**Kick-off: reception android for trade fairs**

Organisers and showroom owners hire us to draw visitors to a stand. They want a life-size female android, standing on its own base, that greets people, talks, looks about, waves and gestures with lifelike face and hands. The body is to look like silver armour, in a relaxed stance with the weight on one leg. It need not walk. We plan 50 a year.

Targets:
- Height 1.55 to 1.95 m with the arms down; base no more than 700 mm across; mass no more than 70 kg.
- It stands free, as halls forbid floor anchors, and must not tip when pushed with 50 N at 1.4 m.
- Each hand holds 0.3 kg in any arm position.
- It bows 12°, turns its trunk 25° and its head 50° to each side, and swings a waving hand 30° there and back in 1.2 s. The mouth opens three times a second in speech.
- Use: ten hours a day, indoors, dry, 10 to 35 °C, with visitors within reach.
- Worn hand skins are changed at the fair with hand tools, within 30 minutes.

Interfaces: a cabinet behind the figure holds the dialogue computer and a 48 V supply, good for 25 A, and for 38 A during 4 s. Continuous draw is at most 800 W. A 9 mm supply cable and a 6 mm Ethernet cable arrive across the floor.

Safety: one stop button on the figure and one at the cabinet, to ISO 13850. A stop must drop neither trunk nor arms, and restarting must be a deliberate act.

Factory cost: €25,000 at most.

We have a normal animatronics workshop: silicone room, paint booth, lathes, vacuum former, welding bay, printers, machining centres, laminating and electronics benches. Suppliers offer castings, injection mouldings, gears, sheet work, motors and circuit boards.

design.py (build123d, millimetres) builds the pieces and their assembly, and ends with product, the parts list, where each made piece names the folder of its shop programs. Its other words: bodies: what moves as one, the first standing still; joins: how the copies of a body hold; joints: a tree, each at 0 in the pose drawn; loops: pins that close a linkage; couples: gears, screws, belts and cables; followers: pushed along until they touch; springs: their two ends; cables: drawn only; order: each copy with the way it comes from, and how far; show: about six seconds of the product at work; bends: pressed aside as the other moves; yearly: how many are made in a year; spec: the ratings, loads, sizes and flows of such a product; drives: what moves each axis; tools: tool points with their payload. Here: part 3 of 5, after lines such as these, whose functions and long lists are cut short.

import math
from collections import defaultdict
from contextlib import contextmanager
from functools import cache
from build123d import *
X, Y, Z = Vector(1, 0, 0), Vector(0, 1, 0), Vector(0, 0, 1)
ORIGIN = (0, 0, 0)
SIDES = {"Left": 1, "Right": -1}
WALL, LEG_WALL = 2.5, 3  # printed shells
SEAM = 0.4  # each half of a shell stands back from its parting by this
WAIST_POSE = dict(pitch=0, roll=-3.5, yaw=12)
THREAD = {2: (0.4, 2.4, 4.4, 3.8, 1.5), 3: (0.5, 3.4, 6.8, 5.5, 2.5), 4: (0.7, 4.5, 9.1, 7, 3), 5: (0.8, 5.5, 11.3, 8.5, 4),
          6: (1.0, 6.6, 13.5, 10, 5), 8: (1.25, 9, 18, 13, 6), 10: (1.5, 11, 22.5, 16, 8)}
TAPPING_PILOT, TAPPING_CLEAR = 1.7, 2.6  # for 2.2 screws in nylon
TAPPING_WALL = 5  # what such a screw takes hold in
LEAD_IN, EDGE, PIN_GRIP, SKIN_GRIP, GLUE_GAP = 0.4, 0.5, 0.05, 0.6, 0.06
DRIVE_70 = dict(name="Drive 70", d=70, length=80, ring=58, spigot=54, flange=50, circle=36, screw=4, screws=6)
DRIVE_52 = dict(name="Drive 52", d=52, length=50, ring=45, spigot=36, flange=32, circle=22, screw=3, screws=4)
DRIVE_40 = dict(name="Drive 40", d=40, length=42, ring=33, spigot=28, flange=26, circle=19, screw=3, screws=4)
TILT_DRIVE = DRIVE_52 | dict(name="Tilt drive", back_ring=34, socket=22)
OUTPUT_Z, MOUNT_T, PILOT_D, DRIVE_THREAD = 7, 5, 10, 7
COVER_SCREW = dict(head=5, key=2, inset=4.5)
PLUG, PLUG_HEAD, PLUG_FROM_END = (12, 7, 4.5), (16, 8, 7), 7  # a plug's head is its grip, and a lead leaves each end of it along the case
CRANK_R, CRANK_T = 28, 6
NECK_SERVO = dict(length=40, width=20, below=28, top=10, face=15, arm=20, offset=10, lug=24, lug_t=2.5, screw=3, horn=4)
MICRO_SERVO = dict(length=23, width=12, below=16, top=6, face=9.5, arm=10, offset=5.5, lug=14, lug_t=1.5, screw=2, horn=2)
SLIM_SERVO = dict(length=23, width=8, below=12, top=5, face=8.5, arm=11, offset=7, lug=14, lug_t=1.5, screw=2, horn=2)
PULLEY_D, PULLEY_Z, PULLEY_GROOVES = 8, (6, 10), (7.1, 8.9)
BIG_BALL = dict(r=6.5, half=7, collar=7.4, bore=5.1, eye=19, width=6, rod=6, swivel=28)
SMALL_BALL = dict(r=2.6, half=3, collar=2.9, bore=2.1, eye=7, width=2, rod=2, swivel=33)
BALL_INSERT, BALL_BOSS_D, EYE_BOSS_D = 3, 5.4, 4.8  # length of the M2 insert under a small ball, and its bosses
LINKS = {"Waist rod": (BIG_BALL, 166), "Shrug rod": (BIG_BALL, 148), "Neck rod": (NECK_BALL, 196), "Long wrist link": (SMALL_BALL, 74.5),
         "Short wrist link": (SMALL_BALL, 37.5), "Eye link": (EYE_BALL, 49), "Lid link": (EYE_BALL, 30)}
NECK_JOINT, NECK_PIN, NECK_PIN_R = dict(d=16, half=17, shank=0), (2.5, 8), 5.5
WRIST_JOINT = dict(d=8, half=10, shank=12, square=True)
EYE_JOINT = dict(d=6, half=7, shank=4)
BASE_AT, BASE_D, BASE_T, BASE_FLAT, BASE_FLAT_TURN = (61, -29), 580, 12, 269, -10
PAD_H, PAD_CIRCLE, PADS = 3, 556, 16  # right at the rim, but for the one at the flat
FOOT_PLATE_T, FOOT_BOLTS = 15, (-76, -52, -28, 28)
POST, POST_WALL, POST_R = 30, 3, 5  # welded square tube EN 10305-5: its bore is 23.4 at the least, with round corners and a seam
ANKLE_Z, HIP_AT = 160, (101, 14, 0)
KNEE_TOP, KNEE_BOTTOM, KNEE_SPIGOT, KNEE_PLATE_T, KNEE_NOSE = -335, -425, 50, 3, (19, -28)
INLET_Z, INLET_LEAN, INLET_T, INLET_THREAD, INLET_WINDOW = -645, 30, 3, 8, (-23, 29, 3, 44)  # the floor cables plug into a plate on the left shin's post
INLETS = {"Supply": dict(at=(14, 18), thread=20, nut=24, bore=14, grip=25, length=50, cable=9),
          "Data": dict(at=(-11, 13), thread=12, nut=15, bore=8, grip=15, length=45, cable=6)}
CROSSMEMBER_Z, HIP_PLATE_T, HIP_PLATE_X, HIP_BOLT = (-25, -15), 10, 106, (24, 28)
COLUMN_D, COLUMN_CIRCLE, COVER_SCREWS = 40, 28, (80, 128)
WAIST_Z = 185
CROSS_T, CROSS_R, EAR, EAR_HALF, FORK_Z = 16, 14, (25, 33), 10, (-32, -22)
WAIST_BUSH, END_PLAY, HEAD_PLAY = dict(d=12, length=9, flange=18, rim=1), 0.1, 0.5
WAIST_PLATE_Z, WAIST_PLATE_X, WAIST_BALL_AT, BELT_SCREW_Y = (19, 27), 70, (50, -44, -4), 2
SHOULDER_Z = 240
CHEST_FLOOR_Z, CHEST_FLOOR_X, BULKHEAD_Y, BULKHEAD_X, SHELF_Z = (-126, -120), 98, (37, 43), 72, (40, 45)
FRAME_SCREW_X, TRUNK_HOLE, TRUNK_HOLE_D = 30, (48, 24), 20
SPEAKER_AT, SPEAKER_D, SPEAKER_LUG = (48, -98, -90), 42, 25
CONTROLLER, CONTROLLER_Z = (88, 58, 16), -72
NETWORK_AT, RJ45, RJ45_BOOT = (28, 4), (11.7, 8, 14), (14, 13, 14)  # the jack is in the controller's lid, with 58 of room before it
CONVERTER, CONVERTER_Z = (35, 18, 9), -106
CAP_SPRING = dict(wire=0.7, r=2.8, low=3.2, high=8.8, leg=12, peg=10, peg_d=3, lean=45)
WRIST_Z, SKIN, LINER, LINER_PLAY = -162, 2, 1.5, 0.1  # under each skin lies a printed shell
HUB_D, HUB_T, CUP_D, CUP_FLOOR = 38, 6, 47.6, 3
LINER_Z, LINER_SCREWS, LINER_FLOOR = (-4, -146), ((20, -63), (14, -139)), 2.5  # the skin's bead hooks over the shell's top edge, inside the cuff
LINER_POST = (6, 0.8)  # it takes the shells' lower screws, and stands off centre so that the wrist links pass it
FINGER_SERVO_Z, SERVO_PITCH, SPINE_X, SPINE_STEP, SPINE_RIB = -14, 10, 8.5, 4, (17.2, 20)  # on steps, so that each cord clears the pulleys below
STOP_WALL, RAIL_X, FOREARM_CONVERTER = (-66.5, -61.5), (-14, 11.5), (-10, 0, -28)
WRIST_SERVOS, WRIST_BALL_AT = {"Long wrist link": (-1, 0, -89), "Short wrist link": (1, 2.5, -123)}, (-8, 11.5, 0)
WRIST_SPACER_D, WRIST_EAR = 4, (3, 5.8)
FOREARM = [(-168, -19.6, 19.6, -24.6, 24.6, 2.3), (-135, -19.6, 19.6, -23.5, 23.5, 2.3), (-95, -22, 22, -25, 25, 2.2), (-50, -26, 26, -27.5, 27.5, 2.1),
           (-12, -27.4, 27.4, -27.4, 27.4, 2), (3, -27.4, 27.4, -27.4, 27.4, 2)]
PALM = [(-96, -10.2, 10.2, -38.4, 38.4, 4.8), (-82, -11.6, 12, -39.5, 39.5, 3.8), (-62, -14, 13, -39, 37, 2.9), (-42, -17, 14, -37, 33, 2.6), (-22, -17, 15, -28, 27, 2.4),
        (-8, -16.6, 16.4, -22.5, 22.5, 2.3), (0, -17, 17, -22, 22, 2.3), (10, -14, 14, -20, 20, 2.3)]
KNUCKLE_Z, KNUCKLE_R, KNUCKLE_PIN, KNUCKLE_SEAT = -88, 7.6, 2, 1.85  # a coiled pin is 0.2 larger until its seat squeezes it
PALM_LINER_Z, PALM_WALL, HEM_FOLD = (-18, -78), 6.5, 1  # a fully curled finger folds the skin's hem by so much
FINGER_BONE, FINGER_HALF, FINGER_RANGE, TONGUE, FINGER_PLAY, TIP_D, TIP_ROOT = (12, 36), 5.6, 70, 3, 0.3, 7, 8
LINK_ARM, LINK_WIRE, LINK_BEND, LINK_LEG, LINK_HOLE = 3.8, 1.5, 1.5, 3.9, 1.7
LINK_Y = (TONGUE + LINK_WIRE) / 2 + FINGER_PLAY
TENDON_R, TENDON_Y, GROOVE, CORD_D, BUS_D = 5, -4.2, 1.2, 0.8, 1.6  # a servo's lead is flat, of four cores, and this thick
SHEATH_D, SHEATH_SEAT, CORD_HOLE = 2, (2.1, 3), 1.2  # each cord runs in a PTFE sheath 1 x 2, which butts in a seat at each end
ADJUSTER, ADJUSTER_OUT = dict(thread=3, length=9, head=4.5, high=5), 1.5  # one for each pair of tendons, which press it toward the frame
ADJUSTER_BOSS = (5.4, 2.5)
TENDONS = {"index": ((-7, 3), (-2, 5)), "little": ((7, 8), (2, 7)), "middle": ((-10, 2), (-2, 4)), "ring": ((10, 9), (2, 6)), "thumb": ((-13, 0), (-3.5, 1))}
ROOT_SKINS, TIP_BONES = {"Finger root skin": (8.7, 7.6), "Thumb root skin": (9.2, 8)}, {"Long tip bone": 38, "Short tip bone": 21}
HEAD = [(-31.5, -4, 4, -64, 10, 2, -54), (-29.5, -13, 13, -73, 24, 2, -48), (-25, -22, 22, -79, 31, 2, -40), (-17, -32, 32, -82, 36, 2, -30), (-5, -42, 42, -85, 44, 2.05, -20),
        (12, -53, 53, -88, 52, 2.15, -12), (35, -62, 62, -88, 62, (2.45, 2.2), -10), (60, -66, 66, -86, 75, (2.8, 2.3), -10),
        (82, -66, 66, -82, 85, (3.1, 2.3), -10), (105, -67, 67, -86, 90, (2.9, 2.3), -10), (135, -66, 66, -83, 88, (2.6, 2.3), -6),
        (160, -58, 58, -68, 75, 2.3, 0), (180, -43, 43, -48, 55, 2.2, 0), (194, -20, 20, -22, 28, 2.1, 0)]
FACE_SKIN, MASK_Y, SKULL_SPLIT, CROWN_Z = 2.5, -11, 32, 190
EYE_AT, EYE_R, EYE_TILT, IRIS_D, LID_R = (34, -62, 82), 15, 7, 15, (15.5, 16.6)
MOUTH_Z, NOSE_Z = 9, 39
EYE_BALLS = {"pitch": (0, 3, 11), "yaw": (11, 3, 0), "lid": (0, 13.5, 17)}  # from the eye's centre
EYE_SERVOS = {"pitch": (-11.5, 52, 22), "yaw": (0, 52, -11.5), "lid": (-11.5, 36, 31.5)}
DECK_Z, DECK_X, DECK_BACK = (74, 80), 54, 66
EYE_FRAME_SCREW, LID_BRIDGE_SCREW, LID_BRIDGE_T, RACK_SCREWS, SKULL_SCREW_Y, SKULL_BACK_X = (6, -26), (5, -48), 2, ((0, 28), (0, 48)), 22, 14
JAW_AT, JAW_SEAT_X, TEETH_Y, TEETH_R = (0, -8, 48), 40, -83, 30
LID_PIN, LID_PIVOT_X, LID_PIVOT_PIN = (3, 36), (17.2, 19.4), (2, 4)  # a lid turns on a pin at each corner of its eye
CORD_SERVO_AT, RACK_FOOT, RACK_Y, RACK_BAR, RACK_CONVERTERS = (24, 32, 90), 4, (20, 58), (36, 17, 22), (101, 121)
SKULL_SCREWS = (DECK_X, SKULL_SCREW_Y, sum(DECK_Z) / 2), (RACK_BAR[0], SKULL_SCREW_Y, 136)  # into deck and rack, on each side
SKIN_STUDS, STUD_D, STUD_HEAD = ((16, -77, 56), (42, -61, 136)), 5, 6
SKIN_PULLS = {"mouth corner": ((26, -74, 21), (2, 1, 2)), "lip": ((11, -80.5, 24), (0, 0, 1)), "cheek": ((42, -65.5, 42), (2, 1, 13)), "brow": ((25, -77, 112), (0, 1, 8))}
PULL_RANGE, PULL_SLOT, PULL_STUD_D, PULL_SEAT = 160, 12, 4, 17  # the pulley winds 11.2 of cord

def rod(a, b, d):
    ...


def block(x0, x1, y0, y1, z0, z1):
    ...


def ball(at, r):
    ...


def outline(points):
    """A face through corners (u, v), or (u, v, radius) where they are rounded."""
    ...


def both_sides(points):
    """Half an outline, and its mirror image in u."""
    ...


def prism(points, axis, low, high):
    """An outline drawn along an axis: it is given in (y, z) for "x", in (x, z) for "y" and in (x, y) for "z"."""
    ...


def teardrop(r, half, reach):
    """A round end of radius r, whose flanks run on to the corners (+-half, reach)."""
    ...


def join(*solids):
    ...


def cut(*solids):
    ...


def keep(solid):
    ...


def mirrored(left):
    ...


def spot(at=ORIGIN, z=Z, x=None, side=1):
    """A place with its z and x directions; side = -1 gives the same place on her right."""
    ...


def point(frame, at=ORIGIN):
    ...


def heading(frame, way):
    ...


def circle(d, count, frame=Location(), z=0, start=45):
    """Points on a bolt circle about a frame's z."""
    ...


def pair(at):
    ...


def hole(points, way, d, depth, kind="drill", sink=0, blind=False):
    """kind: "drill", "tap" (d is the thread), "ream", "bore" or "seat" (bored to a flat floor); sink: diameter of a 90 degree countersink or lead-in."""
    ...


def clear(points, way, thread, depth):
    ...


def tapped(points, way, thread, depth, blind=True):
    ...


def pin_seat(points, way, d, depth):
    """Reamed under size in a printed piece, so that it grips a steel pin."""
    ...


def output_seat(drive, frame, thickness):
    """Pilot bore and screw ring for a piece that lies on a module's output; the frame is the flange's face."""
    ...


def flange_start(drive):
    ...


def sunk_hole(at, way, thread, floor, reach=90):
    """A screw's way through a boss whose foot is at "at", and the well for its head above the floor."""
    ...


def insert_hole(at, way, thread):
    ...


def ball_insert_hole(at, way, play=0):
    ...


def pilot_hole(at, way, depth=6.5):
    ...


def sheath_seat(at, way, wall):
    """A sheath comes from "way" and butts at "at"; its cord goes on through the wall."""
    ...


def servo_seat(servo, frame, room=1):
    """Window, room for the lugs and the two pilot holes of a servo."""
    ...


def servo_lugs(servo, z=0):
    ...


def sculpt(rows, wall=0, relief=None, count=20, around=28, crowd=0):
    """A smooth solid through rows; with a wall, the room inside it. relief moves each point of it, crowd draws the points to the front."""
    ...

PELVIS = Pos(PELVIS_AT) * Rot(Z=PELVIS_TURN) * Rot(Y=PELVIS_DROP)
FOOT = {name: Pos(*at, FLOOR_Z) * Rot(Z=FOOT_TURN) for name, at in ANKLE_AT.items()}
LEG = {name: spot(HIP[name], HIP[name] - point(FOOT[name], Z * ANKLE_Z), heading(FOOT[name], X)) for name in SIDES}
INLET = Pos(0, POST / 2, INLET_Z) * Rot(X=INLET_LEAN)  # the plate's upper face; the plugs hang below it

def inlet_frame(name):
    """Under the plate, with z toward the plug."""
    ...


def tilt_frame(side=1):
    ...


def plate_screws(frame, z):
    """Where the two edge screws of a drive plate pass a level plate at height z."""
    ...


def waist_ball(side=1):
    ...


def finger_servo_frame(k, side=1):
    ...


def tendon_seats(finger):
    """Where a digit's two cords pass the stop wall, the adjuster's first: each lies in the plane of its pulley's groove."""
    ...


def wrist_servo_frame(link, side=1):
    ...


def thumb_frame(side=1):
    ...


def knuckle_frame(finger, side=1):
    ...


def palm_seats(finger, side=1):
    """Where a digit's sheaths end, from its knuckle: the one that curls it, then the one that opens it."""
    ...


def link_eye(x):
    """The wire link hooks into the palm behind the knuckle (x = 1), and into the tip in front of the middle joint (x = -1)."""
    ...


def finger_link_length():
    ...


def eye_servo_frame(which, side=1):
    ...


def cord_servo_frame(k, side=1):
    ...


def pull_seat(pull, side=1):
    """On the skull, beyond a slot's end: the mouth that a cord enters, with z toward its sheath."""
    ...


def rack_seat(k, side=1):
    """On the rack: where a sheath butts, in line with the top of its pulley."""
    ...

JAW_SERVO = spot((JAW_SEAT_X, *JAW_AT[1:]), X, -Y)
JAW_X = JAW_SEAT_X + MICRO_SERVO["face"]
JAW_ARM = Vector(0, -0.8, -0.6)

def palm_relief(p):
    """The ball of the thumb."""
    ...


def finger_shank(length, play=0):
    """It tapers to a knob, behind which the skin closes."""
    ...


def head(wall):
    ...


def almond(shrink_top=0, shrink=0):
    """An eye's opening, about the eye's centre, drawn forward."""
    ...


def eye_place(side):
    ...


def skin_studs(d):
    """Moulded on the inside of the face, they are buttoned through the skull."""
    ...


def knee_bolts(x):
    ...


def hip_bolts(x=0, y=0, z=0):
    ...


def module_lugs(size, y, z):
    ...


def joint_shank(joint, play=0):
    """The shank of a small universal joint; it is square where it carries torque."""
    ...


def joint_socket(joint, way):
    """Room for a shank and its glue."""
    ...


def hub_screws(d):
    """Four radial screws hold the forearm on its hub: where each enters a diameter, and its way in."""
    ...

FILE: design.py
@cache
def make_left_forearm_frame():
    floor, end, (low, high), (near, far) = -HUB_T - CUP_FLOOR, WRIST_Z + WRIST_JOINT["half"], STOP_WALL, RAIL_X
    inner, outer = SPINE_RIB
    pad, _, pad_z = FOREARM_CONVERTER
    (post_d, post_x), (post_y, post_z) = LINER_POST, LINER_SCREWS[1]
    with BuildPart() as frame:
        join(rod(Z * 2, Z * floor, CUP_D))
        # a stepped web between two ribs carries the finger servos, and ends in the wall that stops the tendons' sheaths
        join(*(block(-6, 10, s * inner, s * outer, floor + 1, low) for s in (1, -1)))
        for k in range(len(TENDONS)):
            x, _, z = finger_servo_frame(k).position
            join(block(x - TAPPING_WALL, x, -inner - 1, inner + 1, z + SERVO_PITCH / 2 + 0.5, max(z - SERVO_PITCH / 2 - 3 * (k == 4), low)))
        join(prism([(-6, outer), (10, outer), (18, 10.5, 3), (20.3, 5, 3), (20.3, -5, 3), (18, -10.5, 3), (10, -outer), (-6, -outer), (near, -7, 3), (near, 7, 3)], "z", low, high))
        join(block(pad, pad + LINER, -7, 7, floor + 1, pad_z - 18), prism([(pad, -7), (pad, 7), (-6, outer), (-4, outer), (pad + LINER, 6), (pad + LINER, -6), (-4, -outer), (-6, -outer)], "z", pad_z - 20, pad_z - 17))
        # two rails run on beside the wrist servos; at their weakest they bear 130 N on the palm, without the shells
        side = prism([(near, high), (far, high), (far, -138), (4.5, -148), (4.5, end), (-4.5, end), (-4.5, -150), (near, -136)], "y", -20, 20)
        join(side & prism([(11.5, low + 1), (-6, low + 1), (-6, -101), (-7.5, -103), (-7.5, -132), (-6, -134), (-6, -143), (-5, -147), (-5, end + 2), (-4, end),
                           (4, end), (5, end + 2), (5, -147), (6, -143), (6, -108), (11.5, -99)], "x", -20, 20))
        cut(*(prism([(s * y, low), (s * 20, low), (s * 20, -106), (s * 12, -106), (s * y, -92)], "x", 8.2, 20) for s, y in ((-1, 1.5), (1, 7))))  # ways for the sheaths
        join(rod((post_x, -post_y, post_z), (post_x, post_y, post_z), post_d))
        for k, finger in enumerate(TENDONS):
            adjuster, plain = tendon_seats(finger)
            cut(*servo_seat(SLIM_SERVO, finger_servo_frame(k)))
            top = adjuster + Z * (high - low + ADJUSTER_BOSS[1])
            join(rod(adjuster + Z, top, ADJUSTER_BOSS[0]))
            cut(rod(adjuster - Z * 0.2, top + Z * 0.5, ADJUSTER["thread"] - 0.5), sheath_seat(plain + Z * SHEATH_SEAT[1], -Z, 3))
        for link in WRIST_SERVOS:
            cut(*servo_seat(MICRO_SERVO, wrist_servo_frame(link), 1.5))
        cut(rod(Z * 3, Z * -HUB_T, HUB_D + 0.3), joint_socket(WRIST_JOINT, Z).moved(Pos(Z=WRIST_Z)))
        cut(block(-30, 1 - HUB_D / 2, -2.2, 2.2, floor - 1, 3).moved(Rot(Z=-45)))  # way for the lead
        cut(*(pilot_hole((0, s * y, z), Y * -s, 5) for y, z in LINER_SCREWS for s in (1, -1)))
        for at, way in hub_screws(CUP_D):
            hole([at], way, THREAD[3][1], (CUP_D - HUB_D) / 2 + 0.5, sink=THREAD[3][2] + 2 * LEAD_IN)
    return frame.part


def make_right_forearm_frame():
    return mirrored(make_left_forearm_frame())


def make_forearm_shell():
    """One half; the other is the same piece turned round."""
    top, bottom = LINER_Z
    feet = [Vector(0, y, z) for y, z in LINER_SCREWS]
    with BuildPart() as shell:
        join(sculpt(FOREARM, SKIN + LINER_PLAY, count=14))
        keep(block(-40, 40, LINER_PLAY, 40, bottom, top))
        cut(sculpt(FOREARM, SKIN + LINER, count=14).cut(*(rod(at, at + Y * 30, 7.5) for at in feet)))
        for at in feet:
            cut(rod(at - Y, at + Y * LINER_FLOOR, TAPPING_CLEAR).fuse(rod(at + Y * LINER_FLOOR, at + Y * 30, 4.8)))
    return shell.part


def tongue(reach, eye, side=1):
    """The inner leaf of a finger joint: a boss for the link's eye, and a hub that spaces the link from the fork."""
    half = TONGUE / 2
    leaf = prism(teardrop(3, 2.4 if reach < 0 else 3.2, reach), "y", -half, half)
    return leaf.fuse(rod(eye - Y * half, eye + Y * half, 4), rod(ORIGIN, Y * (side * (LINK_Y + LINK_WIRE / 2)), 3.6)).clean()


def tongue_holes(eye, side=1):
    mouth = Solid.make_cone(LINK_HOLE / 2, LINK_HOLE / 2 + 0.5, 0.5, Plane(eye + Y * (side * (TONGUE / 2 - 0.3)), z_dir=Y * side))
    return rod(Y * -4, Y * 4, KNUCKLE_SEAT), rod(eye - Y * 2, eye + Y * 2, LINK_HOLE), mouth


def palm(side):
    """Drawn as a left one: a hollow shell, whose end wall carries the knuckles and stops the sheaths."""
    top, (x, y, z), (ear, gap), (high, low) = -WRIST_JOINT["half"], WRIST_BALL_AT, WRIST_EAR, PALM_LINER_Z
    seat, swing = y - SMALL_BALL["half"], ROOT_SKINS["Thumb root skin"][0] + 0.5
    outside = sculpt(PALM, SKIN + LINER_PLAY, palm_relief, 20, 36)
    solid = block(-30, 30, -5.5, 5.5, high + 1, high - 10).fuse(block(-9, 5, -7.5, 7.5, swing, 16).moved(thumb_frame()))
    thumb_way = prism([(swing, swing, swing - 0.1), (swing, -40), (-40, -40), (-40, 0), (-8, swing, 8)], "y", -swing, swing)
    with BuildPart() as hand:
        join(outside & block(-30, 30, -50, 50, low, high))
        cut((sculpt(PALM, SKIN + LINER, palm_relief, 20, 36) & block(-30, 30, -50, 50, low + PALM_WALL, 0)).cut(solid), thumb_way.moved(thumb_frame()))
        join(sculpt(PALM, SKIN - SKIN_GRIP / 2, palm_relief, 20, 36) & block(-5, 30, -50, 50, low + 1, low + 5))  # the skin grips this rib
        join(block(x - ear, 4.5, -5.5, 5.5, high - 8, top), block(x - ear, x + ear, -seat, seat, top - 6, top + 4))
        join(*(prism(teardrop(ear, ear, top), "y", s * gap, s * seat).moved(Pos(x, 0, z)) for s in (1, -1)))
        for finger in TENDONS:
            join(tongue(12, link_eye(1), side).moved(knuckle_frame(finger)))
            cut(*(tool.moved(knuckle_frame(finger)) for tool in (*tongue_holes(link_eye(1), side), *(sheath_seat(at, Z, 5) for at in palm_seats(finger, side)))))
        cut(*(rod(at + Z * 3, at + Z * 14, SHEATH_D + 1).moved(thumb_frame()) for at in palm_seats("thumb", side)))
        cut(joint_socket(WRIST_JOINT, -Z), rod((x, -y, z), (x, y, z), WRIST_SPACER_D + GLUE_GAP))
    return hand.part


def make_left_palm():
    return palm(1)


def make_right_palm():
    return mirrored(palm(-1))


def make_finger_bone():
    """A channel from knuckle to middle joint, open to the back. One cheek is the drum for both tendons."""
    d, length = FINGER_BONE
    near, far, floor = -TONGUE / 2 - FINGER_PLAY, LINK_Y + LINK_WIRE / 2 + FINGER_PLAY, 2.2 - d / 2
    with BuildPart() as bone:
        join(ball(ORIGIN, KNUCKLE_R), rod(ORIGIN, Z * -length, d), ball(Z * -length, d / 2 - 0.1))
        keep(block(-10, 10, -FINGER_HALF, FINGER_HALF, -50, 10))
        cut(prism([(10, 10), (-10, 10), (-10, -8), (floor, -8), (floor, 10 - length), (-10, 10 - length), (-10, -50), (10, -50)], "y", near, far))
        cut(rod(Y * (TENDON_Y - GROOVE / 2), Y * (TENDON_Y + GROOVE / 2), 2 * KNUCKLE_R) - rod(Y * -10, Y * 10, 2 * TENDON_R - CORD_D))  # its lower rim stands 1.3 high
        cut(rod((2.5, -10, -4.3), (2.5, 0, -4.3), 2 * CORD_D))  # both cords are knotted through here
        cut(*(rod((0, -10, z), (0, 10, z), KNUCKLE_PIN + 0.4) for z in (0, -length)))
    return bone.part


def tip_bone(length):
    with BuildPart() as bone:
        join(finger_shank(length) & block(-10, 10, -10, 10, -length, -TIP_ROOT), tongue(-TIP_ROOT - 1, link_eye(-1)))
        cut(*tongue_holes(link_eye(-1)))
    return bone.part


def make_long_tip_bone():
    return tip_bone(TIP_BONES["Long tip bone"])


def make_short_tip_bone():
    return tip_bone(TIP_BONES["Short tip bone"])


def make_finger_link():
    """A staple of wire along -z; the fork's cheek keeps its legs in their holes."""
    length, tip = finger_link_length(), LINK_Y - LINK_LEG
    with BuildPart() as link:
        with BuildLine() as way:
            FilletPolyline((0, tip, 0), (0, LINK_Y, 0), (0, LINK_Y, -length), (0, tip, -length), radius=LINK_BEND)
        with BuildSketch(Plane.XZ.offset(-tip)):
            Circle(LINK_WIRE / 2)
        sweep(path=way.line)
    return link.part


# ======================================================================== inside the head

def make_head_deck():
    low, high = DECK_Z
    with BuildPart() as deck:
        join(prism(both_sides([(16, -34, 4), (17, 17, 2), (DECK_X, 17, 1), (DECK_X, 28, 4), (22, DECK_BACK, 4)]), "z", low, high))
        output_seat(DRIVE_40, Pos(Z=low), high - low)
        clear([(*at, high) for at in RACK_SCREWS], -Z, 3, high - low)
        tapped(pair((*EYE_FRAME_SCREW, high)), -Z, 3, high - low, blind=False)
        tapped(pair((SKULL_BACK_X, DECK_BACK, (low + high) / 2)), -Y, 3, 7)
        for s in (1, -1):
            tapped([(s * DECK_X, SKULL_SCREW_Y, (low + high) / 2)], X * -s, 3, 7)
    return deck.part


def make_eye_frame():
    (x, y, z), deck = EYE_AT, DECK_Z[1]
    fin, shelf, wall = x + EYE_SERVOS["pitch"][0], z + EYE_SERVOS["yaw"][2], TAPPING_WALL
    with BuildPart() as frame:
        join(prism(both_sides([(fin - 4, -55), (fin - 1, -51), (fin - 1, -19)]), "z", deck, deck + wall))  # its front corners clear the eyeballs
        for s in (1, -1):
            join(block(s * (fin - wall), s * fin, -42, 16, shelf - wall, 121), block(s * (fin - 1), s * 42, y + 14, 14.5, shelf - wall, shelf))
            join(block(s * (x - 3.5), s * (x + 3.5), y + 14, y + 20, shelf - 1, z + 3.5), rod((s * x, y + EYE_JOINT["half"], z), (s * x, y + 15, z), EYE_JOINT["d"]))
            near, far = (s * (x + u) for u in LID_PIVOT_X)  # an arm for the lid's outer pin, bevelled under the skin
            arm = prism([(y - 4.5, z + 1.3, 2.5), (y + 1.3, z + 4.3, 2.5), (y + 22, shelf), (y + 22, shelf - wall), (y + 14, shelf - wall)], "x", *sorted((near, far)))
            join(arm & prism([(near, y - 3), (far, y - 1.4), (far, y + 30), (near, y + 30)], "z", 0, 100), block(s * 41, far, y + 14, y + 22, shelf - wall, shelf))
            cut(joint_socket(EYE_JOINT, Y).moved(Pos(s * x, y, z)), rod((near - s, y, z), (far + s, y, z), KNUCKLE_SEAT))
            for which in EYE_SERVOS:
                cut(*servo_seat(SLIM_SERVO, eye_servo_frame(which, s)))
        cut(rod(ORIGIN, Z * (DECK_Z[0] - OUTPUT_Z + 0.5), DRIVE_40["d"] + 1))
        cut(*(rod(at - Z, at + Z * 6, THREAD[3][1]) for at in pair((*EYE_FRAME_SCREW, deck))), *(pilot_hole(at, -Z) for at in pair((*LID_BRIDGE_SCREW, deck + wall))))
    return frame.part


def make_lid_bridge():
    (_, y, z), seat = EYE_AT, DECK_Z[1] + TAPPING_WALL
    with BuildPart() as bridge:
        join(prism([(y - 4, z - 4, 2), (y + 4, z - 4, 2), (y + 4, seat), (-43, seat), (-43, seat + LID_BRIDGE_T), (y - 4, seat + LID_BRIDGE_T, 2)], "x", -9.7, 9.7))
        cut(*(rod(at - Z, at + Z * 4, TAPPING_CLEAR) for at in pair((*LID_BRIDGE_SCREW, seat))))
        pin_seat([(-9.7, y, z)], X, 3, 19.4)
    return bridge.part


def ball_seat(which):
    """Where a ball link's screw enters eyeball or lid, and the way it goes in."""
    way = -Z if which == "yaw" else -X
    return Vector(EYE_BALLS[which]) + way * SMALL_BALL["half"], way


def iris_y():
    return -math.sqrt(EYE_R**2 - IRIS_D**2 / 4)


@cache
def make_left_eyeball():
    with BuildPart() as eye:
        join(ball(ORIGIN, EYE_R))
        keep(block(-20, 20, iris_y(), -1, -20, 20))
        for which in ("pitch", "yaw"):
            at, way = ball_seat(which)
            join(prism(teardrop(EYE_BOSS_D / 2, EYE_BOSS_D / 2, -5), "z", 0, BALL_INSERT + 0.2).moved(spot(at, way, Y.cross(way))))
            cut(ball_insert_hole(at, way, GLUE_GAP))
        keep(ball(ORIGIN, EYE_R + 0.1))
        cut(rod(ORIGIN, Y * -EYE_JOINT["half"], EYE_JOINT["d"] + 0.6), joint_socket(EYE_JOINT, -Y))
    return eye.part


def make_right_eyeball():
    return mirrored(make_left_eyeball())


def make_iris():
    with BuildPart() as iris:
        join(ball(ORIGIN, EYE_R))
        keep(block(-20, 20, -20, iris_y(), -20, 20))
    return iris.part


@cache
def make_left_eyelid():
    at, way = ball_seat("lid")
    sector = [(0, 0), *((-30 * math.cos(a), 30 * math.sin(a)) for a in map(math.radians, (20, 75, 126)))]
    with BuildPart() as lid:
        join(ball(ORIGIN, LID_R[1]))
        keep(prism(sector, "x", -16, 16))
        join(rod(X * -24, X * -14, 7), rod(X * 14, X * (LID_PIVOT_X[0] - 0.2), 5.5))
        join(rod(at, at + way * 4, BALL_BOSS_D), prism([(6.5, 12), (10, 9), (at.Y + 2, at.Z - 1.6), (at.Y - 2, at.Z + 1.6)], "x", at.X - 4, at.X))
        cut(ball(ORIGIN, LID_R[0]), ball_insert_hole(at, way, GLUE_GAP))
        cut(rod(X * -25, X * -13, LID_PIN[0] + 0.2), rod(X * 13, X * 20, LID_PIVOT_PIN[0] + 0.2))
    return lid.part


def make_right_eyelid():
    return mirrored(make_left_eyelid())


def make_jaw_hanger():
    deck, (_, y, z) = DECK_Z[0], JAW_AT
    with BuildPart() as hanger:
        join(block(-JAW_SEAT_X, JAW_SEAT_X, 22, 54, deck - 8, deck))
        for s in (1, -1):
            join(prism([(54, deck - 1), (22, deck - 1), (22, z + 9, 3), (y - 13, z + 9, 3), (y - 13, z - 9, 3), (30, z - 9, 10)], "x", *sorted((s * (JAW_SEAT_X - TAPPING_WALL), s * JAW_SEAT_X))))
        join(rod((1 - JAW_SEAT_X, y, z), (0.3 - JAW_X, y, z), 11))
        cut(*servo_seat(MICRO_SERVO, JAW_SERVO), *(insert_hole((*at, deck), -Z, 3) for at in RACK_SCREWS))
        pin_seat([(0.3 - JAW_X, y, z)], X, 4, JAW_X - 0.3 - JAW_SEAT_X + TAPPING_WALL)
    return hanger.part


def make_jaw():
    _, y, z = JAW_AT
    arm = Vector(JAW_AT) + JAW_ARM * MICRO_SERVO["arm"]
    with BuildPart() as jaw:
        join(head(FACE_SKIN + 0.1) & block(-60, 60, -100, -48, -22, MOUTH_Z - 8))
        cut(rod((0, -50, -17), (0, -50, 10), 50), rod((0, -11, -40), (0, -11, -9), 88))
        for s in (1, -1):
            corners = lambda x, v, w: Wire.make_polygon([(s * x, v - 4, w + 4), (s * (x + 4), v - 4, w + 4), (s * (x + 4), v + 4, w - 4), (s * x, v + 4, w - 4)])
            join(Solid.make_loft([corners(JAW_X, -18, 39), corners(44, -33, 21), corners(27.5, -54, -4)], ruled=True))
            join(prism([(y + 2, z + 9, 5), (y + 9, z - 2, 5), (-14.5, 34.5), (-22.5, 42.5)], "x", *sorted((s * JAW_X, s * (JAW_X + 4)))))
        cut(rod((-60, y, z), (-40, y, z), 4.3), *(rod(at + X * 40, at + X * 60, THREAD[2][1]) for at in (Vector(JAW_AT), arm)))
    return jaw.part


def make_teeth():
    """One row; it stands on z = 0."""
    centre = Vector(0, TEETH_Y + TEETH_R)
    with BuildPart() as teeth:
        join(rod(centre, centre + Z * 6, 2 * TEETH_R) - rod(centre, centre + Z * 6, 2 * TEETH_R - 10))
        keep(block(-21, 21, -100, centre.Y, 0, 6))
        cut(*(rod(at - Z, at + Z * 7, 0.9) for at in circle(2 * TEETH_R, 26, Pos(centre), start=-90) if at.Y < centre.Y - 22))
    return teeth.part

def make_cord_rack():
    x, deck, (front, back), (reach, near, far) = CORD_SERVO_AT[0], DECK_Z[1], RACK_Y, RACK_BAR
    _, y, z = SKULL_SCREWS[1]
    with BuildPart() as rack:
        join(block(-x, x, front, back, deck, deck + RACK_FOOT), block(-x, x, back - 2, back, RACK_CONVERTERS[0] - CONVERTER[1] / 2, z - 6))
        for s in (1, -1):
            join(block(s * (x - TAPPING_WALL), s * x, front, back, deck + 1, z - 6))
            join(prism([(near, deck), (far, deck), (far, z - 8), (y + 5, z - 8), (y + 5, z + 5, 2), (near, z + 5, 2)], "x", *sorted((s * (x - TAPPING_WALL), s * reach))))
            cut(insert_hole((s * reach, y, z), X * -s, 3))
            for k in range(len(SKIN_PULLS)):
                cut(*servo_seat(SLIM_SERVO, cord_servo_frame(k, s)), sheath_seat(rack_seat(k, s).position, -Y, 3))
        cut(*(rod((*at, deck - 1), (*at, deck + RACK_FOOT + 1), THREAD[3][1]) for at in RACK_SCREWS))
    return rack.part


def skull_room(wall):
    return sculpt(HEAD[3:], wall, None, 24, 36, 0.3) & block(-90, 90, -120, 120, -50, CROWN_Z - WALL)


def pull_slot(pull):
    (x, _, z), (u, _, w) = SKIN_PULLS[pull]
    with BuildSketch() as slot:
        SlotCenterPoint(Vector(x, z) + Vector(u, w).normalized() * (PULL_SLOT / 2), (x, z), PULL_STUD_D + 2 * FINGER_PLAY)
    return prism(slot.face(), "y", -95, -55)


def make_skull_front():
    feet, palate = [p for at in SKULL_SCREWS for p in pair(at)], block(-60, 60, -100, -69, MOUTH_Z, MOUTH_Z + 7)
    seats = [pull_seat(pull, s) for pull in SKIN_PULLS for s in (1, -1)]
    stops = [rod(seat.position, point(seat, Z * 5), 5.4).fuse(rod(point(seat, Z * 3), point(seat, Z * 3) - Y * 20, 4.6)) for seat in seats]
    with BuildPart() as skull:
        join(head(FACE_SKIN + 0.1))
        keep(prism([(-110, MOUTH_Z + 5), (-52, MOUTH_Z + 5), (-22, 60, 10), (SKULL_SPLIT, 60), (SKULL_SPLIT, CROWN_Z), (-110, CROWN_Z)], "x", -90, 90))
        cut(skull_room(FACE_SKIN + WALL).cut(palate, *stops, *(rod(at, at + X * at.X, 10) for at in feet)))
        cut(*(sunk_hole(at, X * at.X, 3, 2) for at in feet), *(ball(at, LID_R[1] + 2) for at in pair(EYE_AT)))
        cut(*(almond().moved(eye_place(s)) for s in (1, -1)))  # seats for the lashes
        cut(*(prism([(-66, 87, 2), (-40, 87), (-40, 63), (-50, 63), (-66, 76, 2)], "x", *sorted((s * 50, s * 54))) for s in (1, -1)))  # room for the lids' pivots
        cut(*(slot for pull in SKIN_PULLS for left in [pull_slot(pull)] for slot in (left, left.mirror(Plane.YZ))), *skin_studs(STUD_D - SKIN_GRIP))
        cut(*(sheath_seat(point(seat, Z * 2), heading(seat, Z), 2.3) for seat in seats))
    return skull.part


def make_skull_rear():
    feet = pair((SKULL_BACK_X, DECK_BACK, sum(DECK_Z) / 2))
    with BuildPart() as skull:
        join(head(1))
        keep(block(-90, 90, SKULL_SPLIT + SEAM, 120, 30, CROWN_Z - 0.5))
        cut(skull_room(1 + WALL).cut(*(rod(at, at + Y * 30, 10) for at in feet)), *(sunk_hole(at, Y, 3, 4) for at in feet))
    return skull.part


# ======================================================================== bought parts

def turned(section):
    with BuildPart() as piece:
        revolve(Plane.XZ * outline(section), Axis.Z)
    return piece.part


def make_screw(name):
    """A standard screw by its name; its origin lies where it bears on the work."""
    kind, size = name.split()
    d, length = map(float, size.lstrip("M").split("x"))
    if kind == "TAPPING":
        head, top, key = [(d / 2, 0), (2.1, 0), (2.1, 1.06), (1.4, 1.83)], 1.83, 1.3
    elif kind == "ISO10642":
        head, top, key = [(d / 2, -0.62 * d), (1.12 * d, 0)], 0, THREAD[d][4] * 0.8
    else:
        head, top, key = [(d / 2, 0), (THREAD[d][3] / 2, 0), (THREAD[d][3] / 2, d)], d, THREAD[d][4]
    with BuildPart() as screw:
        revolve(Plane.XZ * outline([(0, -length), (d / 2, -length), *head, (0, top)]), Axis.Z)
        with BuildSketch(Plane.XY.offset(top)):
            RegularPolygon(key / 2, 6, major_radius=False)
        extrude(amount=-0.45 * d, mode=Mode.SUBTRACT)
    return screw.part


def make_ring(d, bore, low, high):
    """Insert, spacer, pin, pad or inner ring."""
    return turned([(bore / 2, low), (d / 2, low), (d / 2, high), (bore / 2, high)])


def make_flanged(d, bore, length, flange, rim):
    """Outer ring or bush; its flange stands on z = 0."""
    return turned([(bore / 2, rim - length), (d / 2, rim - length), (d / 2, 0), (flange / 2, 0), (flange / 2, rim), (bore / 2, rim)])


def make_lock_nut():
    with BuildPart() as nut:
        with BuildSketch():
            RegularPolygon(5, 6, major_radius=False)
        extrude(amount=5.2)
        join(rod(ORIGIN, Z * 7, 9))
        cut(rod(ORIGIN, Z * 7, 6))
    return nut.part


def make_shoulder_screw(size):
    """ISO 7379; its origin lies under the head."""
    r, length, stud, head, high = size["d"] / 2 - 0.015, size["length"], size["thread"] / 2, size["head"] / 2, size["high"]
    with BuildPart() as screw:
        revolve(Plane.XZ * outline([(0, -length - size["stud"]), (stud, -length - size["stud"]), (stud, -length), (r, -length), (r, 0), (head, 0), (head, high), (0, high)]), Axis.Z)
        with BuildSketch(Plane.XY.offset(high)):
            RegularPolygon(size["key"] / 2, 6, major_radius=False)
        extrude(amount=-0.55 * high, mode=Mode.SUBTRACT)
    return screw.part


def make_thin_nut(thread, flats, height):
    with BuildPart() as nut:
        with BuildSketch():
            RegularPolygon(flats / 2, 6, major_radius=False)
            Circle(thread / 2, mode=Mode.SUBTRACT)
        extrude(amount=height)
    return nut.part


def cap_spring_tips():
    spring, half = CAP_SPRING, CAP_SPRING["wire"] / 2
    return Vector(-spring["leg"], spring["r"], spring["low"] + half), Vector(spring["leg"], spring["r"], spring["high"] - half)


def make_cap_spring():
    spring, wire = CAP_SPRING, CAP_SPRING["wire"]
    with BuildPart() as coil:
        join(make_ring(2 * spring["r"] + wire + 0.1, 2 * spring["r"] - wire - 0.1, spring["low"] - 0.05, spring["high"] + 0.05))
        join(*(rod((0, tip.Y, tip.Z), tip, wire) for tip in cap_spring_tips()))
    return coil.part


def make_inlet_socket(size):
    """Its flange bears on z = 0, and its nut is run up from behind."""
    r, flange, bore = size["thread"] / 2, size["nut"] / 2, size["bore"] / 2
    return turned([(0, -INLET_THREAD), (r, -INLET_THREAD), (r, 0), (flange, 0), (flange, 2), (bore + 1, 2), (bore + 1, 10), (bore, 10), (bore, 2), (0, 2)])


def make_inlet_plug(size):
    """Its coupling ring locks it on the socket, and its tail grips the cable."""
    r, length, bore, tail = size["grip"] / 2, size["length"], size["bore"] / 2, size["cable"] / 2 + 2
    return turned([(0, 3), (bore + 0.02, 3), (bore + 0.02, 10), (bore + 1.2, 10), (bore + 1.2, 2.5), (r - 0.5, 2.5), (r, 3), (r, 17), (r - 1.5, 18), (r - 1.5, length - 15),
                   (tail + 1, length - 12), (tail, length), (0, length)])


def case_threads(drive):
    rings = (drive["ring"], 0, -1), (drive.get("back_ring", drive["ring"]), -drive["length"], 1)
    return [(at, at + Z * way * DRIVE_THREAD) for d, z, way in rings for at in circle(d, 4, z=z)]


def flange_threads(drive):
    return [(at, at - Z * DRIVE_THREAD) for at in circle(drive["circle"], drive["screws"], z=OUTPUT_Z, start=flange_start(drive))]


def socket_place(drive):
    return spot((drive["d"] / 2, 0, drive.get("socket", PLUG_FROM_END) - drive["length"]), X)


def plug_shank(squeeze=0):
    """Two cut corners key it."""
    wide, high, deep = PLUG[0] - squeeze, *PLUG[1:]
    return prism(both_sides([(wide / 2, -high / 2), (wide / 2, high / 2 - 1.5), (wide / 2 - 1.5, high / 2)]), "z", -deep, 0)


def make_drive_plug():
    """It takes the lead that comes and the one that goes on."""
    long, wide, high = PLUG_HEAD
    with BuildPart() as plug:
        join(plug_shank(), prism(both_sides([(wide / 2, 0), (wide / 2, high, 2)]), "x", -long / 2, long / 2))
    return plug.part


def make_drive_case(drive):
    r, length, well, spigot = drive["d"] / 2, drive["length"], drive["flange"] / 2 + 0.1, drive["spigot"] / 2 - 0.02
    seams = [p for z in (-0.74 * length, -0.36 * length) for p in ((r, z - 0.5), (r - 0.5, z), (r, z + 0.5))]
    with BuildPart() as case:
        revolve(Plane.XZ * outline([(0, -length), (r - 0.6, -length), (r, 0.6 - length), *seams, (r, 0), (spigot, 0), (spigot, 3), (well, 3), (well, -4), (0, -4)]), Axis.Z)
        cut(*(rod(a, b, drive["screw"]) for a, b in case_threads(drive)), plug_shank(0.1).moved(socket_place(drive)))
        for at in circle(drive["d"] - 2 * COVER_SCREW["inset"], 4, z=-length, start=0):  # the flush screws of its end cover
            cut(rod(at, at + Z * 0.6, COVER_SCREW["head"] + 0.8).cut(rod(at, at + Z, COVER_SCREW["head"])))
            with BuildSketch(Plane(at)):
                RegularPolygon(COVER_SCREW["key"] / 2, 6, major_radius=False)
            extrude(amount=1.2, mode=Mode.SUBTRACT)
    return case.part


def make_drive_flange(drive):
    r, pilot = drive["flange"] / 2, PILOT_D / 2 - 0.015
    with BuildPart() as flange:
        revolve(Plane.XZ * outline([(0, -3.9), (r, -3.9), (r, OUTPUT_Z), (pilot, OUTPUT_Z), (pilot, OUTPUT_Z + 2.5), (pilot - 0.5, OUTPUT_Z + 3), (0, OUTPUT_Z + 3)]), Axis.Z)
        cut(*(rod(a, b, drive["screw"]) for a, b in flange_threads(drive)))
    return flange.part


def make_servo_case(servo):
    half, wide, middle = servo["length"] / 2, servo["width"] / 2, -servo["offset"]
    with BuildPart() as case:
        join(block(middle - half, middle + half, -wide, wide, -servo["below"], servo["top"]))
        join(block(middle - servo["lug"] - 2.5, middle + servo["lug"] + 2.5, -wide, wide, 0, servo["lug_t"]))
        cut(rod(Z * (servo["top"] - 3), Z * servo["top"], 4.1), *(rod(at, Vector(at) + Z * servo["lug_t"], THREAD[servo["screw"]][1]) for at in servo_lugs(servo)))
    return case.part


def horn_threads(servo):
    return [(Vector(x, 0, servo["face"]), Vector(x, 0, servo["face"] - depth)) for x, depth in ((0, 3), (servo["arm"], servo["horn"]))]


def make_servo_horn(servo):
    low = servo["face"] - servo["horn"]
    with BuildPart() as horn:
        join(rod(Z * (servo["top"] - 2.9), Z * servo["face"], 4), prism(Rot(Z=-90) * teardrop(3.5, servo["screw"], servo["arm"] + servo["screw"]), "z", low, servo["face"]))
        cut(rod(*horn_threads(servo)[0], 2), rod(*horn_threads(servo)[1], servo["screw"]))
    return horn.part


def make_servo_pulley():
    (low, high), r = PULLEY_Z, PULLEY_D / 2
    grooves = [p for z in PULLEY_GROOVES for p in ((r + 0.6, z - 0.7), (r - 0.4, z), (r + 0.6, z + 0.7))]
    with BuildPart() as pulley:
        revolve(Plane.XZ * outline([(0, SLIM_SERVO["top"] - 2.9), (2, SLIM_SERVO["top"] - 2.9), (2, low), (r + 0.6, low), *grooves, (r + 0.6, high), (0, high)]), Axis.Z)
        cut(rod((r - 0.8, 0, low - 1), (r - 0.8, 0, high + 1), CORD_HOLE))  # the cords are knotted through here
    return pulley.part


def make_adjuster():
    """A hollow screw whose knurled head seats a sheath; turned out, it tightens both cords of its finger."""
    r, head, high, (seat, deep) = ADJUSTER["thread"] / 2, ADJUSTER["head"] / 2, ADJUSTER["high"], SHEATH_SEAT
    return turned([(CORD_HOLE / 2, -ADJUSTER["length"]), (r, -ADJUSTER["length"]), (r, 0), (head, 0), (head, high), (seat / 2, high), (seat / 2, high - deep), (CORD_HOLE / 2, high - deep)])


def make_converter():
    with BuildPart() as converter:
        with BuildSketch():
            RectangleRounded(*CONVERTER[:2], 2)
        extrude(amount=CONVERTER[2])
    return converter.part


def make_link(name):
    """A rod with an eye at each end; it runs along z, its eyes look along x."""
    size, length = LINKS[name]
    with BuildPart() as link:
        join(rod(Z * size["r"], Z * (length - size["r"]), size["rod"] * 0.98))
        for z in (0, length):
            join(rod((-size["width"] / 2, 0, z), (size["width"] / 2, 0, z), size["eye"]))
            cut(ball(Z * z, size["r"] + 0.04))
    return link.part


def make_link_ball(size):
    half, collar, r = size["half"], size["collar"] / 2, size["r"]
    with BuildPart() as pivot:
        join(ball(ORIGIN, r), rod(Z * -half, Z * half, 2 * collar))
        cut(rod(Z * -half, Z * half, size["bore"]))
    return pivot.part


def make_joint_hub(joint):
    """A fork of a universal joint: it lies along +z, its pins along x."""
    d, half = joint["d"], joint["half"]
    with BuildPart() as hub:
        join(prism(teardrop(0.2 * d, 0.22 * d, 0.6 * d), "x", -d, d) & rod(Z * -d, Z * d, 0.99 * d), rod(Z * 0.55 * d, Z * half, d))
        cut(block(-0.27 * d, 0.27 * d, -d, d, -d, 0.55 * d), rod(X * -d, X * d, 0.2 * d + 0.04))
        if joint["shank"]:
            join(joint_shank(joint))
        else:
            cut(rod(Z * (half - 7.5), Z * half, 5), rod((NECK_PIN_R, 0, half - NECK_PIN[1] / 2 - 0.5), (NECK_PIN_R, 0, half), NECK_PIN[0]))
    return hub.part


def make_joint_cross(joint):
    d = joint["d"]
    with BuildPart() as cross:
        Box(0.52 * d, 0.52 * d, 0.3 * d)
        join(rod(X * -0.47 * d, X * 0.47 * d, 0.2 * d), rod(Y * -0.47 * d, Y * 0.47 * d, 0.2 * d))
    return cross.part


def make_module(size, edge):
    """A boxed electronic unit that stands on z = 0, with a lug at each end and a socket in one long edge."""
    length, width, height = size
    with BuildPart() as module:
        Box(length, width, height, align=(Align.CENTER, Align.CENTER, Align.MIN))
        join(block(-length / 2 - 9, length / 2 + 9, -5, 5, 0, 2))
        cut(*(rod(at, at + Z * 2, THREAD[3][1]) for at in module_lugs(size, 0, 0)))
        cut(block(-8, 8, edge * (width / 2 - 4), edge * width / 2, height / 2 - 3.5, height / 2 + 3.5))
    return module.part


def rj45(squeeze=0):
    wide, high, deep = RJ45
    return block((squeeze - wide) / 2, (wide - squeeze) / 2, -high / 2, high / 2, -deep, 0).fuse(block(-3, 3, 0, high / 2 + 2.5, -deep, 0)).clean()


def make_controller():
    with BuildPart() as controller:
        join(make_module(CONTROLLER, -1))
        cut(rj45(0.1).moved(Pos(*NETWORK_AT, CONTROLLER[2])))
    return controller.part


def make_network_plug():
    wide, high, long = RJ45_BOOT
    with BuildPart() as plug:
        with BuildSketch():
            RectangleRounded(wide, high, 2)
        extrude(amount=long, taper=6)
        join(rj45())
    return plug.part


def make_speaker():
    r = SPEAKER_D / 2
    with BuildPart() as speaker:
        revolve(Plane.XZ * outline([(0, -18), (11, -18), (11, -9), (r - 2.5, -3), (r - 2.5, 0), (r, 0), (r, 2), (r - 3, 2), (6, -3), (0, -1)]), Axis.Z)
        for at in pair((SPEAKER_LUG, 0, 0)):
            join(block(at.X * 0.8, at.X * 1.12, -3.5, 3.5, 0, 2))
            cut(rod(at, at + Z * 2, TAPPING_CLEAR))
    return speaker.part


def make_start_button():
    return turned([(0, -18), (6, -18), (6, 0), (7.5, 0), (7.5, 1), (6.5, 2), (4.5, 2), (4.5, 1.5), (0, 1.5)])


def make_stop_button():
    return turned([(0, -26), (8, -26), (8, 0), (12, 0), (12, 4), (7, 4), (7, 9), (15, 9), (15, 13), (10, 17), (0, 18)])


# ======================================================================== putting it together

places, bodies, order = defaultdict(list), defaultdict(list, stand=[]), []
joins, joints, loops, couples, followers, springs, drives, bends, tools = ([] for _ in range(9))
frames, steps, ports = {"stand": PELVIS}, [order], {}
SCREW_NAMES = {"Cap screw": "ISO4762", "Countersunk screw": "ISO10642", "Tapping screw": "TAPPING"}
LUG_SCREW, SHELL_SCREW, BALL_SCREW = "Tapping screw 2.2x6.5", "Tapping screw 2.2x9.5", "Cap screw M2x8"


def listed(v):
    return [round(c, 4) for c in v]


def new(piece, body, place):
    places[piece].append(place)
    bodies[body].append(copy := f"{piece}-{len(places[piece])}")
    return copy


def fit(copies, way, travel=60, **how):
    steps[-1].append({"put": list(copies), **(how or {"from": listed(way.normalized()), "travel": travel})})


def put(piece, body, frame, way, travel=60, at=Location(), **how):
    """One copy, which comes from a direction of its limb's frame."""
    fit([copy := new(piece, body, frame * at)], heading(frame, way), travel, **how)
    return copy


def path(frame, *moves):
    return [listed(heading(frame, move)) for move in moves]


def screws(piece, body, frame, points, way, side=1, well=0):
    """Screws or inserts whose heads look along "way", some at the foot of a well."""
    spots, length = [frame * spot(at, way, side=side) for at in points], float(piece.rpartition("x")[2]) + 2 + well
    fit(copies := [new(piece, body, place) for place in spots], heading(spots[0], Z), length)
    return copies


def inserts(shell, thread, body, frame, points, way, side=1):
    # knurled, and melted in with a hot tip
    joins.extend([copy, shell, "press"] for copy in screws(f"Insert M{thread}x{2 * thread}", body, frame, points, way, side))


def ball_insert(holder, body, place, how):
    """The thread under a small ball: melted into nylon; resin doesn't melt, so there epoxy keys into its knurl."""
    joins.append([*screws(f"Insert M2x{BALL_INSERT}", body, place, [Z * -SMALL_BALL["half"]], Z), holder, how])


@contextmanager
def group(name, way, travel=80, **how):
    """What is built aside, and then goes in as one."""
    steps.append([])
    yield
    inside = steps.pop()
    steps[-1].append({"group": name, "steps": inside})
    fit(["@" + name], way, travel, **how)


def hinge(name, on, frame, axis, limits, now=0, **more):
    """A joint, and the body of the same name that it moves; gives the body's frame."""
    joints.append({"name": name, "type": "hinge", "on": on, "moves": name, "at": listed(frame.position), "axis": listed(heading(frame, axis)),
                   **({"range": [limit - now for limit in limits]} if limits else {}), **more})
    frames[name] = frame * Location(ORIGIN, tuple(axis), now)
    return frames[name]


def drive(joint, by, rated, peak, speed, **more):
    """A servo's rated torque is a third of its stall torque."""
    drives.append({"joint": joint, "by": by, "rated": rated, "peak": peak, "speed": speed, **more})


def abreast(place, pitch):
    """Two leads leave side by side."""
    return [place * Pos(X=s * pitch / 2) for s in (1, -1)]


def module(size, on, body, case, flange, way, facing, travel=70, aside=None):
    """A joint module, with its case and its flange in the frames given, and its plug, which looks toward "facing"."""
    case = max((case * Rot(Z=turn) for turn in range(0, 360, 90)), key=lambda turned_to: heading(turned_to, X).dot(facing))
    unit = [new(f"{size['name']} case", on, case), new(f"{size['name']} flange", body, flange)]
    fit(unit, heading(case, way), travel)
    socket, (long, _, high) = case * socket_place(size), PLUG_HEAD
    ports[body] = on, [socket * spot((s * long / 2, 0, high / 2), X * s) for s in (1, -1)]
    way_in = path(socket, Z * (PLUG[2] + 0.3)) + ([*path(case, Z * -2), listed(aside * 30)] if aside else [])
    joins.append([put("Drive plug", on, socket, Z, path=way_in), unit[0], "press"])  # it latches in its socket
    return unit


def case_screws(size, body, case):
    screws("Countersunk screw M3x10", body, case, circle(size["ring"], 4, z=MOUNT_T), Z)


def flange_screws(size, body, flange, thickness):
    piece = f"Countersunk screw M{size['screw']}x{2 * thickness}"
    screws(piece, body, flange, circle(size["circle"], size["screws"], z=OUTPUT_Z + thickness, start=flange_start(size)), Z)


def servo(kind, size, on, body, case, output, piece="horn", travel=30):
    unit = [new(f"{kind} servo case", on, case), new(f"{kind} servo {piece}", body, output)]
    fit(unit, heading(case, Z), travel)
    end = spot((-size["offset"] - size["length"] / 2, 0, 4 - size["below"]), -X)
    ports[body] = on, abreast(case * spot((-size["offset"], 0, -size["below"]), -Z), 20) if kind == "Tendon" else abreast(case * end, 4)
    screws("Cap screw M3x8" if size is NECK_SERVO else LUG_SCREW, on, case, servo_lugs(size, size["lug_t"]), Z)
    return unit


def converter(name, holder, body, place):
    """It is stuck on with acrylic foam tape. The branch loops through one end, and two servo leads leave the other."""
    joins.append([put("Servo converter", body, place, Z, 15), holder, "glue"])
    for end, s in (("in", 1), ("out", -1)):
        ports[f"{name} converter {end}"] = body, abreast(place * spot((s * CONVERTER[0] / 2, 0, CONVERTER[2] / 2), X * s), 8)


def crank(name, on, frame, arm, far, link, toward=X):
    """A crank about a frame's z, turned from "toward" until its ball, at "arm", is one link's length from the far ball."""
    x, y, z = point(frame.inverse(), far.position) - Z * arm[2]
    swing = math.acos((x * x + y * y + z * z + arm[0] ** 2 - LINKS[link][1] ** 2) / (2 * arm[0] * math.hypot(x, y)))
    turn = max((math.atan2(y, x) + s * swing for s in (1, -1)), key=lambda a: math.cos(a) * toward.X + math.sin(a) * toward.Y)
    turned_to = hinge(name, on, frame, Z, None, math.degrees(turn))
    return turned_to, turned_to * Pos(arm)


def link(piece, crank_body, near, body, far, way, travel=25):
    """A ball link from a crank to what it moves; each ball's frame looks toward its screw's head."""
    swivel = LINKS[piece][0]["swivel"]
    first, second, name = heading(near, Z), heading(far, Z), crank_body.replace("crank", "link")
    frames[name] = spot(near.position, far.position - near.position, first + second * math.copysign(1, first.dot(second)))
    fit([new(piece, name, frames[name]), new(f"{piece} ball", crank_body, near), new(f"{piece} ball", body, far)], way, travel)
    joints.append({"name": name, "type": "ball", "on": crank_body, "moves": name, "at": listed(near.position), "axis": listed(first),
                   "range": {"tilt": [-swivel, swivel], "lean": [-swivel, swivel], "turn": [-120, 120]}})
    loops.append({"between": [name, body], "type": "ball", "at": listed(far.position), "axis": listed(second)})


def ball_screw(piece, size, body, place):
    screws(piece, body, place, [Z * size["half"]], Z)


def universal(kind, names, first, cross, second):
    """The three parts of a universal joint, on the three bodies named."""
    return [new(f"{kind} joint hub", names[0], first), new(f"{kind} joint cross", names[1], cross), new(f"{kind} joint hub", names[2], second)]


def trunk_sleeve(plate, body, frame, top):
    joins.append([put("Cable sleeve", body, frame, Z, 12, Pos(*TRUNK_HOLE, top)), plate, "press"])


def neck_pin(holder, body, frame, at, way):
    """One central screw holds each end of the neck, and one of these carries the torque of the head's turn."""
    joins.append([put("Neck pin", body, frame, way, 8, Pos(Vector(at) - Z * NECK_PIN[1] / 2)), holder, "press"])


def build_stand():
    base = put("Base plate", "stand", Pos(Z=PAD_H), Z)
    fit(pads := [new("Rubber foot", "stand", Pos(at)) for at in circle(PAD_CIRCLE, PADS, Pos(*BASE_AT, PAD_H), start=90 + BASE_FLAT_TURN)[1:]], -Z, 10)
    joins.extend([pad, base, "glue"] for pad in pads)
    for name, s in SIDES.items():
        foot, leg = FOOT[name], LEG[name]
        with group(f"{name} shin", Z):
            plate, stub, shin = put("Foot plate", "stand", foot, Z), put("Ankle stub", "stand", foot, Z), put(f"{name} shin post", "stand", leg, Z)
            if name == "Left":
                joins.append([put("Inlet plate", "stand", leg * INLET, Y, 25), shin, "weld"])
        screws("Countersunk screw M10x25", "stand", foot, [(0, y, -BASE_T) for y in FOOT_BOLTS], -Z)
        put("Knee block", "stand", leg, Z, 70)
        with group(f"{name} thigh", heading(leg, Z), 70):
            thigh = put(f"{name} thigh post", "stand", leg, Z)
            hip = put("Hip plate", "stand", PELVIS, Z, at=Pos(s * HIP_PLATE_X, HIP_AT[1], CROSSMEMBER_Z[0] - HIP_PLATE_T))
        joins.extend([[plate, stub, "weld"], [stub, shin, "weld"], [thigh, hip, "weld"]])  # TIG fillets, in a jig
        put("Knee plate", "stand", leg, X, 20, Pos(X=POST / 2))
        put("Knee plate", "stand", leg, -X, 20, Pos(X=-POST / 2 - KNEE_PLATE_T))
        screws("Cap screw M6x45", "stand", leg, knee_bolts(-POST / 2 - KNEE_PLATE_T), -X)
        fit([new("Lock nut M6", "stand", leg * spot(at, X)) for at in knee_bolts(POST / 2 + KNEE_PLATE_T)], heading(leg, X), 15)
    for name in INLETS:
        seat = LEG["Left"] * inlet_frame(name)
        put(f"{name} socket", "stand", seat, Z, 20)
        put(f"{name} socket nut", "stand", seat, -Z, at=spot(Z * -INLET_T, -Z), path=path(seat, Z * (INLET_T - INLET_THREAD - 0.3), Y * -40))


def build_waist():
    low, high = CROSSMEMBER_Z
    centre = PELVIS * Pos(Z=WAIST_Z)
    cross = hinge("waist pitch", "stand", centre, X, (-15, 15), WAIST_POSE["pitch"])
    waist = hinge("waist roll", "waist pitch", cross, Y, (-10, 10), WAIST_POSE["roll"])
    rods, units = [], []
    with group("pelvis", heading(PELVIS, Z)):
        trunk_sleeve(put("Crossmember", "stand", PELVIS, Z), "stand", PELVIS, high)
        for name, s in SIDES.items():
            body, case, far = f"{name.lower()} waist crank", PELVIS * tilt_frame(s), waist * waist_ball(s)
            arm, near = crank(body, "stand", case, (CRANK_R, 0, OUTPUT_Z + CRANK_T + BIG_BALL["half"]), far, "Waist rod")
            with group(f"{name} tilt drive", heading(PELVIS, Z)):
                put("Drive plate", "stand", case, Z)
                units.append(module(TILT_DRIVE, "stand", body, case, arm, -Z, heading(PELVIS, Z)))
                case_screws(DRIVE_52, "stand", case)
                put("Crank", body, arm, Z, 20, Pos(Z=OUTPUT_Z))
                flange_screws(DRIVE_52, body, arm, CRANK_T)
            screws("Countersunk screw M4x16", "stand", PELVIS, plate_screws(tilt_frame(s), low), -Z)
            rods.append((body, near, far, s))
        put("Waist column", "stand", PELVIS, Z)
        screws("Countersunk screw M5x20", "stand", PELVIS, circle(COLUMN_CIRCLE, 4, z=low), -Z)
    screws("Cap screw M8x20", "stand", PELVIS, [p for s in (1, -1) for p in hip_bolts(s * HIP_PLATE_X, HIP_AT[1], high)], Z)
    fork = put("Waist fork", "stand", centre, Z)
    screws("Countersunk screw M5x20", "stand", centre, circle(COLUMN_CIRCLE, 4, z=FORK_Z[1]), Z)

    def bushes(body, frame, ears, axis):
        joins.extend([put("Waist bush", body, frame, axis * -s, 15, spot(axis * (s * EAR[0]), axis * -s)), ears, "press"] for s in (1, -1))

    def trunnions(axis):
        for s in (1, -1):
            put("Trunnion", "waist pitch", cross, axis * s, 35, spot(axis * (s * (EAR[1] + HEAD_PLAY)), axis * s))

    bushes("stand", centre, fork, X)
    put("Waist cross", "waist pitch", cross, Z)
    trunnions(X)
    chest_frame = hinge("waist yaw", "waist roll", waist * Pos(Z=SHOULDER_Z), Z, (-30, 30), WAIST_POSE["yaw"])
    drop = Pos(Z=CHEST_FLOOR_Z[0] - OUTPUT_Z)
    with group("waist plate", heading(waist, Z)):
        bushes("waist roll", waist, plate := put("Waist plate", "waist roll", waist, Z), Y)
        drive("waist yaw", module(DRIVE_70, "waist roll", "waist yaw", waist * Pos(Z=SHOULDER_Z) * drop, chest_frame * drop, Z, heading(waist, -Y)), 25, 60, 40, brake=True)
        screws("Cap screw M4x14", "waist roll", waist, circle(DRIVE_70["ring"], 4, z=WAIST_PLATE_Z[0]), -Z)
    trunnions(Y)
    joins.append([put("Pivot ring", "waist roll", waist, -Y, 15, spot(Y * -EAR[1], -Y)), plate, "glue"])
    for body, near, far, s in rods:
        link("Waist rod", body, near, "waist roll", far, heading(PELVIS * tilt_frame(s), X))
        ball_screw("Cap screw M5x20", BIG_BALL, body, near)
        ball_screw("Cap screw M5x20", BIG_BALL, "waist roll", far)
    # both modules share both tilts: 12 N m each on a 28 crank, at 44 and 50 from the cross, give 3.1 and 3.5 times that at the least
    drive("waist pitch", units[0], 36, 72, 30, brake=True, **{"with": "waist roll"})
    drive("waist roll", units[1], 40, 80, 30, brake=True, **{"with": "waist pitch"})
    return chest_frame
